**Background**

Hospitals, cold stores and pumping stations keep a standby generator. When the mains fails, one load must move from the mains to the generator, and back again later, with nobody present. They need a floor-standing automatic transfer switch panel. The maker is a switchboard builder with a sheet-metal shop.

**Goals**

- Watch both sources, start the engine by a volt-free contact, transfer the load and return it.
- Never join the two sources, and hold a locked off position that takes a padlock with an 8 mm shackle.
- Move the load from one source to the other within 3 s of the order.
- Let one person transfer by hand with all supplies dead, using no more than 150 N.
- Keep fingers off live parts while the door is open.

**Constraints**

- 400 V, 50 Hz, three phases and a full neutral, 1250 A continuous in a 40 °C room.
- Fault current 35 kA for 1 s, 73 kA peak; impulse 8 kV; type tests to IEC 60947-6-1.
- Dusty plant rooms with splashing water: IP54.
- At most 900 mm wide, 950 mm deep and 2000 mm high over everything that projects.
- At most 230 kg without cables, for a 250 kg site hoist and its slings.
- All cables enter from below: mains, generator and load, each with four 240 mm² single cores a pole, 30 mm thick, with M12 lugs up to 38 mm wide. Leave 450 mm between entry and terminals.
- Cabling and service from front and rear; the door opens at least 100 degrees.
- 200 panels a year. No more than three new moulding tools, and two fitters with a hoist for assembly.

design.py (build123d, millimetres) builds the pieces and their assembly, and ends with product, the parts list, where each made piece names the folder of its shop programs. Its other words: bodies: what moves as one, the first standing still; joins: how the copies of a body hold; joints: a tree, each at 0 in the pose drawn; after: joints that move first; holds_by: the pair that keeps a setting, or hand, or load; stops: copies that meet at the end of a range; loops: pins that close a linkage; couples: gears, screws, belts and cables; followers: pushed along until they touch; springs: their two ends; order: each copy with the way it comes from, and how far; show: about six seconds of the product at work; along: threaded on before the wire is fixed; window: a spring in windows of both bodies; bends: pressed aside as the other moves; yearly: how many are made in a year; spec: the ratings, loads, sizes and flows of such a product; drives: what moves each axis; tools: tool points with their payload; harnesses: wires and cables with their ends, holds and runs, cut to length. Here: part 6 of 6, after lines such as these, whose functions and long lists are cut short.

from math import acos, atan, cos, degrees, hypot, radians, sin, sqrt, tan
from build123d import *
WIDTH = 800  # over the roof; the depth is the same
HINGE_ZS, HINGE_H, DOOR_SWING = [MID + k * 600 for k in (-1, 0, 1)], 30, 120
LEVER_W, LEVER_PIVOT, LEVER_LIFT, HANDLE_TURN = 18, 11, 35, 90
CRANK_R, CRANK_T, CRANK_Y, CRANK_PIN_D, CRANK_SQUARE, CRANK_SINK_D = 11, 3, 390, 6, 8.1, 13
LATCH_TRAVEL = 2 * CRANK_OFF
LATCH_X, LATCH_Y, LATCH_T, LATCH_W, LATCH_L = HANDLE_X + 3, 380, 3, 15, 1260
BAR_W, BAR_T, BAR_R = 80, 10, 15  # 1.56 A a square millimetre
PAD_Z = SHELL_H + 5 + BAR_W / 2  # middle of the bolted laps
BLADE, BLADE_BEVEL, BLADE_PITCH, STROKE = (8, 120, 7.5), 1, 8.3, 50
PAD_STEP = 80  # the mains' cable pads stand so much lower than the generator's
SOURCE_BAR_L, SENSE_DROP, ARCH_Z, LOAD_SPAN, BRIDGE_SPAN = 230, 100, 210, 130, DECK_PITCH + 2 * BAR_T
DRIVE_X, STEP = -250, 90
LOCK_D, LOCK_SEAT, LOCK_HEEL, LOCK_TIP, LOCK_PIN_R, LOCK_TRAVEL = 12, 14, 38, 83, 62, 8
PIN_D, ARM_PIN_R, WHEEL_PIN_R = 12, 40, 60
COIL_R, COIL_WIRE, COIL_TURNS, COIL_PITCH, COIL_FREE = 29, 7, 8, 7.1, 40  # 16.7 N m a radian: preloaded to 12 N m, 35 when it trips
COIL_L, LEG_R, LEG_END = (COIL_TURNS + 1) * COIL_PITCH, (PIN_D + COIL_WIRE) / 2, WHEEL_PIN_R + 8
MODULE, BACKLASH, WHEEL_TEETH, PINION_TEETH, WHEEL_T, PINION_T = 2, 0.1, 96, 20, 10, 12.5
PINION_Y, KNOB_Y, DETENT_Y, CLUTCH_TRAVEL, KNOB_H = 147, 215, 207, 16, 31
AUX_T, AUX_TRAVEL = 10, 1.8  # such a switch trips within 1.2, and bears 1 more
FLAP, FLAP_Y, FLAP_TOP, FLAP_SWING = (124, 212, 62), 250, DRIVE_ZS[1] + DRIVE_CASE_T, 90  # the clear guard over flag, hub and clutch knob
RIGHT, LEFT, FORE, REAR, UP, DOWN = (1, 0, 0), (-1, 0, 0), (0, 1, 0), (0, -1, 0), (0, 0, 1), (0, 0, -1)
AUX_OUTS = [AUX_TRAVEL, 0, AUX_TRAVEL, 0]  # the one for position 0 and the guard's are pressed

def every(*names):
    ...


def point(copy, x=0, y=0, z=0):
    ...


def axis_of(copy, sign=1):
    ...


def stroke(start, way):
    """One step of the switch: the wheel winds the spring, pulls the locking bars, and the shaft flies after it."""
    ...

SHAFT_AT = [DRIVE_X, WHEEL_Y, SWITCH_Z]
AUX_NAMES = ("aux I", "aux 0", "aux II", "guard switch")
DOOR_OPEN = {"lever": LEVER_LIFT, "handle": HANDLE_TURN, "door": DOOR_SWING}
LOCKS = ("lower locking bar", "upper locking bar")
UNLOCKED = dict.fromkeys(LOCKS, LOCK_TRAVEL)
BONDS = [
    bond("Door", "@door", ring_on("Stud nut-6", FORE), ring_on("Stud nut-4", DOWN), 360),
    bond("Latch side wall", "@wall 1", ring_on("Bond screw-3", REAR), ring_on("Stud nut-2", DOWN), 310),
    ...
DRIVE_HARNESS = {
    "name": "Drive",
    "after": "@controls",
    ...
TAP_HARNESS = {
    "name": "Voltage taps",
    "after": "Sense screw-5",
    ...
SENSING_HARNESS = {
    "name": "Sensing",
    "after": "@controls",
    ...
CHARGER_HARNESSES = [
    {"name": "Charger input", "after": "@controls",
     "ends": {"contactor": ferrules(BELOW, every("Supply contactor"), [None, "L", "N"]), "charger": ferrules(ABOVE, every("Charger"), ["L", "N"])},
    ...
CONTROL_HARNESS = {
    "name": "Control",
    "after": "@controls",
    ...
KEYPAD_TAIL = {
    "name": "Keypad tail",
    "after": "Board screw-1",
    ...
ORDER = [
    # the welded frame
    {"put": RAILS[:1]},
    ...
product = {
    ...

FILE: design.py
    "joints": [
        {"name": "door", "type": "hinge", "on": "frame", "moves": "door", "at": point("Hinge leaf-2"), "axis": UP, "range": [0, DOOR_SWING],
         "after": {"lever": LEVER_LIFT, "handle": HANDLE_TURN}},
        {"name": "handle", "type": "hinge", "on": "door", "moves": "spindle", "at": point("Handle spindle-1"), "axis": FORE, "range": [0, HANDLE_TURN],
         "after": {"lever": LEVER_LIFT}, "holds_by": "hand"},
        # shut, the lever is held in its dish by the key cylinder's catch, which is not drawn
        {"name": "lever", "type": "hinge", "on": "spindle", "moves": "lever", "at": point("Handle lever-1"), "axis": RIGHT, "range": [0, LEVER_LIFT], "holds_by": "hand"},
        {"name": "latch", "type": "slide", "on": "door", "moves": "latch", "at": point("Latch bar-1"), "axis": UP, "range": [0, LATCH_TRAVEL]},
        # +90 is I, the mains; -90 is II, the generator. Behind stuck contacts the wheel runs on, until the shaft works its auxiliary switch
        {"name": "transfer", "type": "hinge", "on": "frame", "moves": "wheel", "at": SHAFT_AT, "axis": FORE, "range": [-STEP, STEP], "after": UNLOCKED},
        {"name": "spring store", "type": "hinge", "on": "wheel", "moves": "shaft", "at": SHAFT_AT, "axis": FORE, "range": [-STEP, STEP], "after": UNLOCKED},
        {"name": "flywheel slip", "type": "hinge", "on": "shaft", "moves": "flywheel", "at": point("Flywheel-1"), "axis": FORE, "holds_by": ["Flywheel-2", "Flywheel hub-1"]},
        *[{"name": name, "type": "slide", "on": "shaft", "moves": name, "at": point(f"Locking bar-{k}"), "axis": RIGHT, "range": [0, LOCK_TRAVEL]} for k, name in enumerate(LOCKS, 1)],
        {"name": "motor", "type": "hinge", "on": "frame", "moves": "motor shaft", "at": point("Motor shaft-1"), "axis": FORE},
        {"name": "clutch", "type": "slide", "on": "motor shaft", "moves": "pinion", "at": point("Pinion-1"), "axis": FORE, "range": [0, CLUTCH_TRAVEL], "holds_by": ["Detent leaf-1", "Pinion-1"],
         "after": {**DOOR_OPEN, "flap": FLAP_SWING}},
        {"name": "flap", "type": "hinge", "on": "frame", "moves": "flap", "at": point("Flap hinge base-1"), "axis": RIGHT, "range": [0, FLAP_SWING],
         "holds_by": every("Flap hinge base", "Flap hinge wing"), "after": DOOR_OPEN},
        *[{"name": f"{source} contacts", "type": "slide", "on": "frame", "moves": f"{source} carrier", "at": point(carrier), "axis": RIGHT, "range": [0, STROKE]}
          for source, carrier in zip(("mains", "generator"), every("Contact carrier"))],
        *[{"name": name, "type": "slide", "on": "frame", "moves": name, "at": point(copy), "axis": axis_of(copy, -1), "range": [out - AUX_TRAVEL, out]}
          for name, copy, out in zip(AUX_NAMES, every("Aux plunger"), AUX_OUTS)],
    ],
    "drives": [{"joint": "transfer", "by": ["Motor case-1", "Motor shaft-1"], "rated": 58, "peak": 116, "speed": 68, "brake": False}],
    "stops": [
        {"joint": "door", "at": DOOR_SWING, "between": ["Door-1", "Hinge leaf-2"]},
        {"joint": "lever", "at": 0, "between": ["Handle lever-1", "Handle dish-1"]},
        {"joint": "lever", "at": LEVER_LIFT, "between": ["Handle lever-1", "Handle spindle-1"]},
        *[{"joint": "handle", "at": at, "between": ["Handle spindle-1", "Handle dish-1"]} for at in (0, HANDLE_TURN)],
        *[{"joint": "spring store", "at": at, "between": ["Lock arm-1", "Index plate-1"]} for at in (-STEP, STEP)],
        *[{"joint": name, "at": at, "between": [f"Release pin-{k}", "Lock arm-1"]} for k, name in enumerate(LOCKS, 1) for at in (0, LOCK_TRAVEL)],
        {"joint": "clutch", "at": 0, "between": ["Clutch knob-1", "Motor shaft-1"]},
        {"joint": "clutch", "at": CLUTCH_TRAVEL, "between": ["Pinion-1", "Pinion bush-1"]},
        {"joint": "flap", "at": 0, "between": ["Flap striker-1", "Front plate-1"]},
        {"joint": "flap", "at": FLAP_SWING, "between": every("Flap hinge wing", "Flap hinge base")},
    ],
    "loops": [{"type": "slot", "between": ["latch", "spindle"], "at": point("Latch crank-1", CRANK_R, 0, CRANK_Y - LATCH_Y + LATCH_T / 2), "axis": FORE, "along": RIGHT}],
    "couples": [{"follows": "motor", "drive": "transfer", "ratio": -WHEEL_TEETH / PINION_TEETH, "between": ["Pinion-1", "Drive wheel-1"]}],
    "followers": [
        # no spring: the yoke's opening roller keeps its closing roller on the cam
        *[{"joint": f"{source} contacts", "between": [f"Cam roller-{2 * k - 1}", f"Deck cam-{k}"], "toward": -1} for k, source in ((1, "mains"), (2, "generator"))],
        *[{"joint": name, "between": [copy, cam], "toward": -1} for name, copy, cam in zip(AUX_NAMES, every("Aux plunger"), ["Signal cam-1"] * 3 + ["Flap striker-1"])],
    ],
    "bends": [["Detent leaf-1", "Pinion-1"]],
    "springs": [
        *[{"copy": f"Lock spring-{k}", "from": ["shaft", point(f"Lock spring-{k}")], "to": [name, point(f"Locking bar-{k}")]} for k, name in enumerate(LOCKS, 1)],
        {"copy": "Store spring-1", "window": True,
         "from": ["wheel", point("Store spring-1", WHEEL_PIN_R, LEG_R, COIL_PITCH / 2)],
         "to": ["shaft", point("Store spring-1", ARM_PIN_R, -LEG_R, COIL_L - COIL_PITCH / 2)]},
    ],
    # Supplies and loads
    #   mains and generator, 400 V 50 Hz 1250 A each: the installer's cables, source bars, decks, bridges, load bars
    #   sensing, 400 V under 0.1 A: each source's four bars, voltage taps with 10 A fuses on the bars, 4 A fuses and neutral links, sensing loom, controller J4 and J5
    #   auxiliary, 230 V 0.6 A: L1 and N of both sources, supply contactor, charger
    #   control, 24 V 6.3 A from the charger, enough for a transfer, and 8 A from the battery that floats on it: terminals 8 to 16, minus earthed at 23, control loom, controller J1
    #   motor, 24 V 5.5 A for 3 s: fuse terminal 7 (T 4 A, which a stall of 11 A blows within 10 s), guard switch, terminal 6 (also to controller J3), reversing relays K1 and K2, terminals 1 and 2; the controller's J2 switches the four relays' coils
    #   auxiliary switches I, 0 and II: drive harness, terminals 3 to 5, controller J3; I and II also break the coils of K1 and K2
    #   field, the installer's wires: remote start between fuse terminal 25 and 17, engine start (K3) on 18 to 20, alarm (K4) on 21 and 22
    "harnesses": [*BONDS, DRIVE_HARNESS, TAP_HARNESS, SENSING_HARNESS, *CHARGER_HARNESSES, CONTROL_HARNESS, KEYPAD_TAIL],
    "order": ORDER,
    "show": [
        {"move": {"lever": LEVER_LIFT}, "seconds": 0.3},
        {"move": {"handle": HANDLE_TURN}, "seconds": 0.4},
        {"move": {"door": DOOR_SWING}, "seconds": 1.5},
        *stroke(0, 1),
        *stroke(STEP, -1),
        *stroke(0, -1),
        {"move": {"flap": FLAP_SWING}, "seconds": 0.6},
        {"move": {"clutch": CLUTCH_TRAVEL}, "seconds": 0.3},
    ],
    "spec": {
        "volts": 400, "amps": 1250, "hz": 50, "ka": 35, "bil_kv": 8, "watts_lost": 450, "cooling": "AN", "ip": "IP54",
        "grams": 180000,
        "size": [WIDTH, None, 1770],
        # a fault of 73 kA peak pushes the bars apart with 8.9 kN a metre
        "loads": [{"on": "Source bar-2", "newtons": 2000, "way": RIGHT, "at": point("Source bar-2", 0, (BAR_W - SOURCE_BAR_L) / 2)},
                  {"on": "Mains bar-2", "newtons": 2800, "way": RIGHT, "at": point("Mains bar-2", 0, (BAR_W - SOURCE_BAR_L - PAD_STEP) / 2)},
                  {"on": "Load bar-3", "newtons": 1300, "way": RIGHT, "at": point("Load bar-3", 0, -LOAD_SPAN / 2)},  # its cables' share, from the cleat angle up
                  {"on": "Load bar-2", "newtons": 2600, "way": RIGHT, "at": point("Load bar-2", 0, 0, ARCH_Z - PAD_Z)}],
        "mates": [["Source bar-1", "bar end 80"], ["Mains bar-1", "bar end 80"], ["Load bar-1", "bar end 80"], ["DIN rail-1", "DIN rail"], ["Fuse holder-1", "DIN foot"],
                  ["Gland plate-1", "gland hole M40", point("Power grommet-1"), UP], ["Gland plate-1", "gland hole M20", point("Control grommet-1"), UP]],
        "swap": {"pull": RIGHT, "grip": "Fuse holder-1", "release": "door", "live": False, "tools": True},
        "work": [{"drive": "transfer", "by": "motor", "out": f"{source} contacts", "travel": STROKE, "newtons": 420, "rated": 58000} for source in ("mains", "generator")],
    },
}
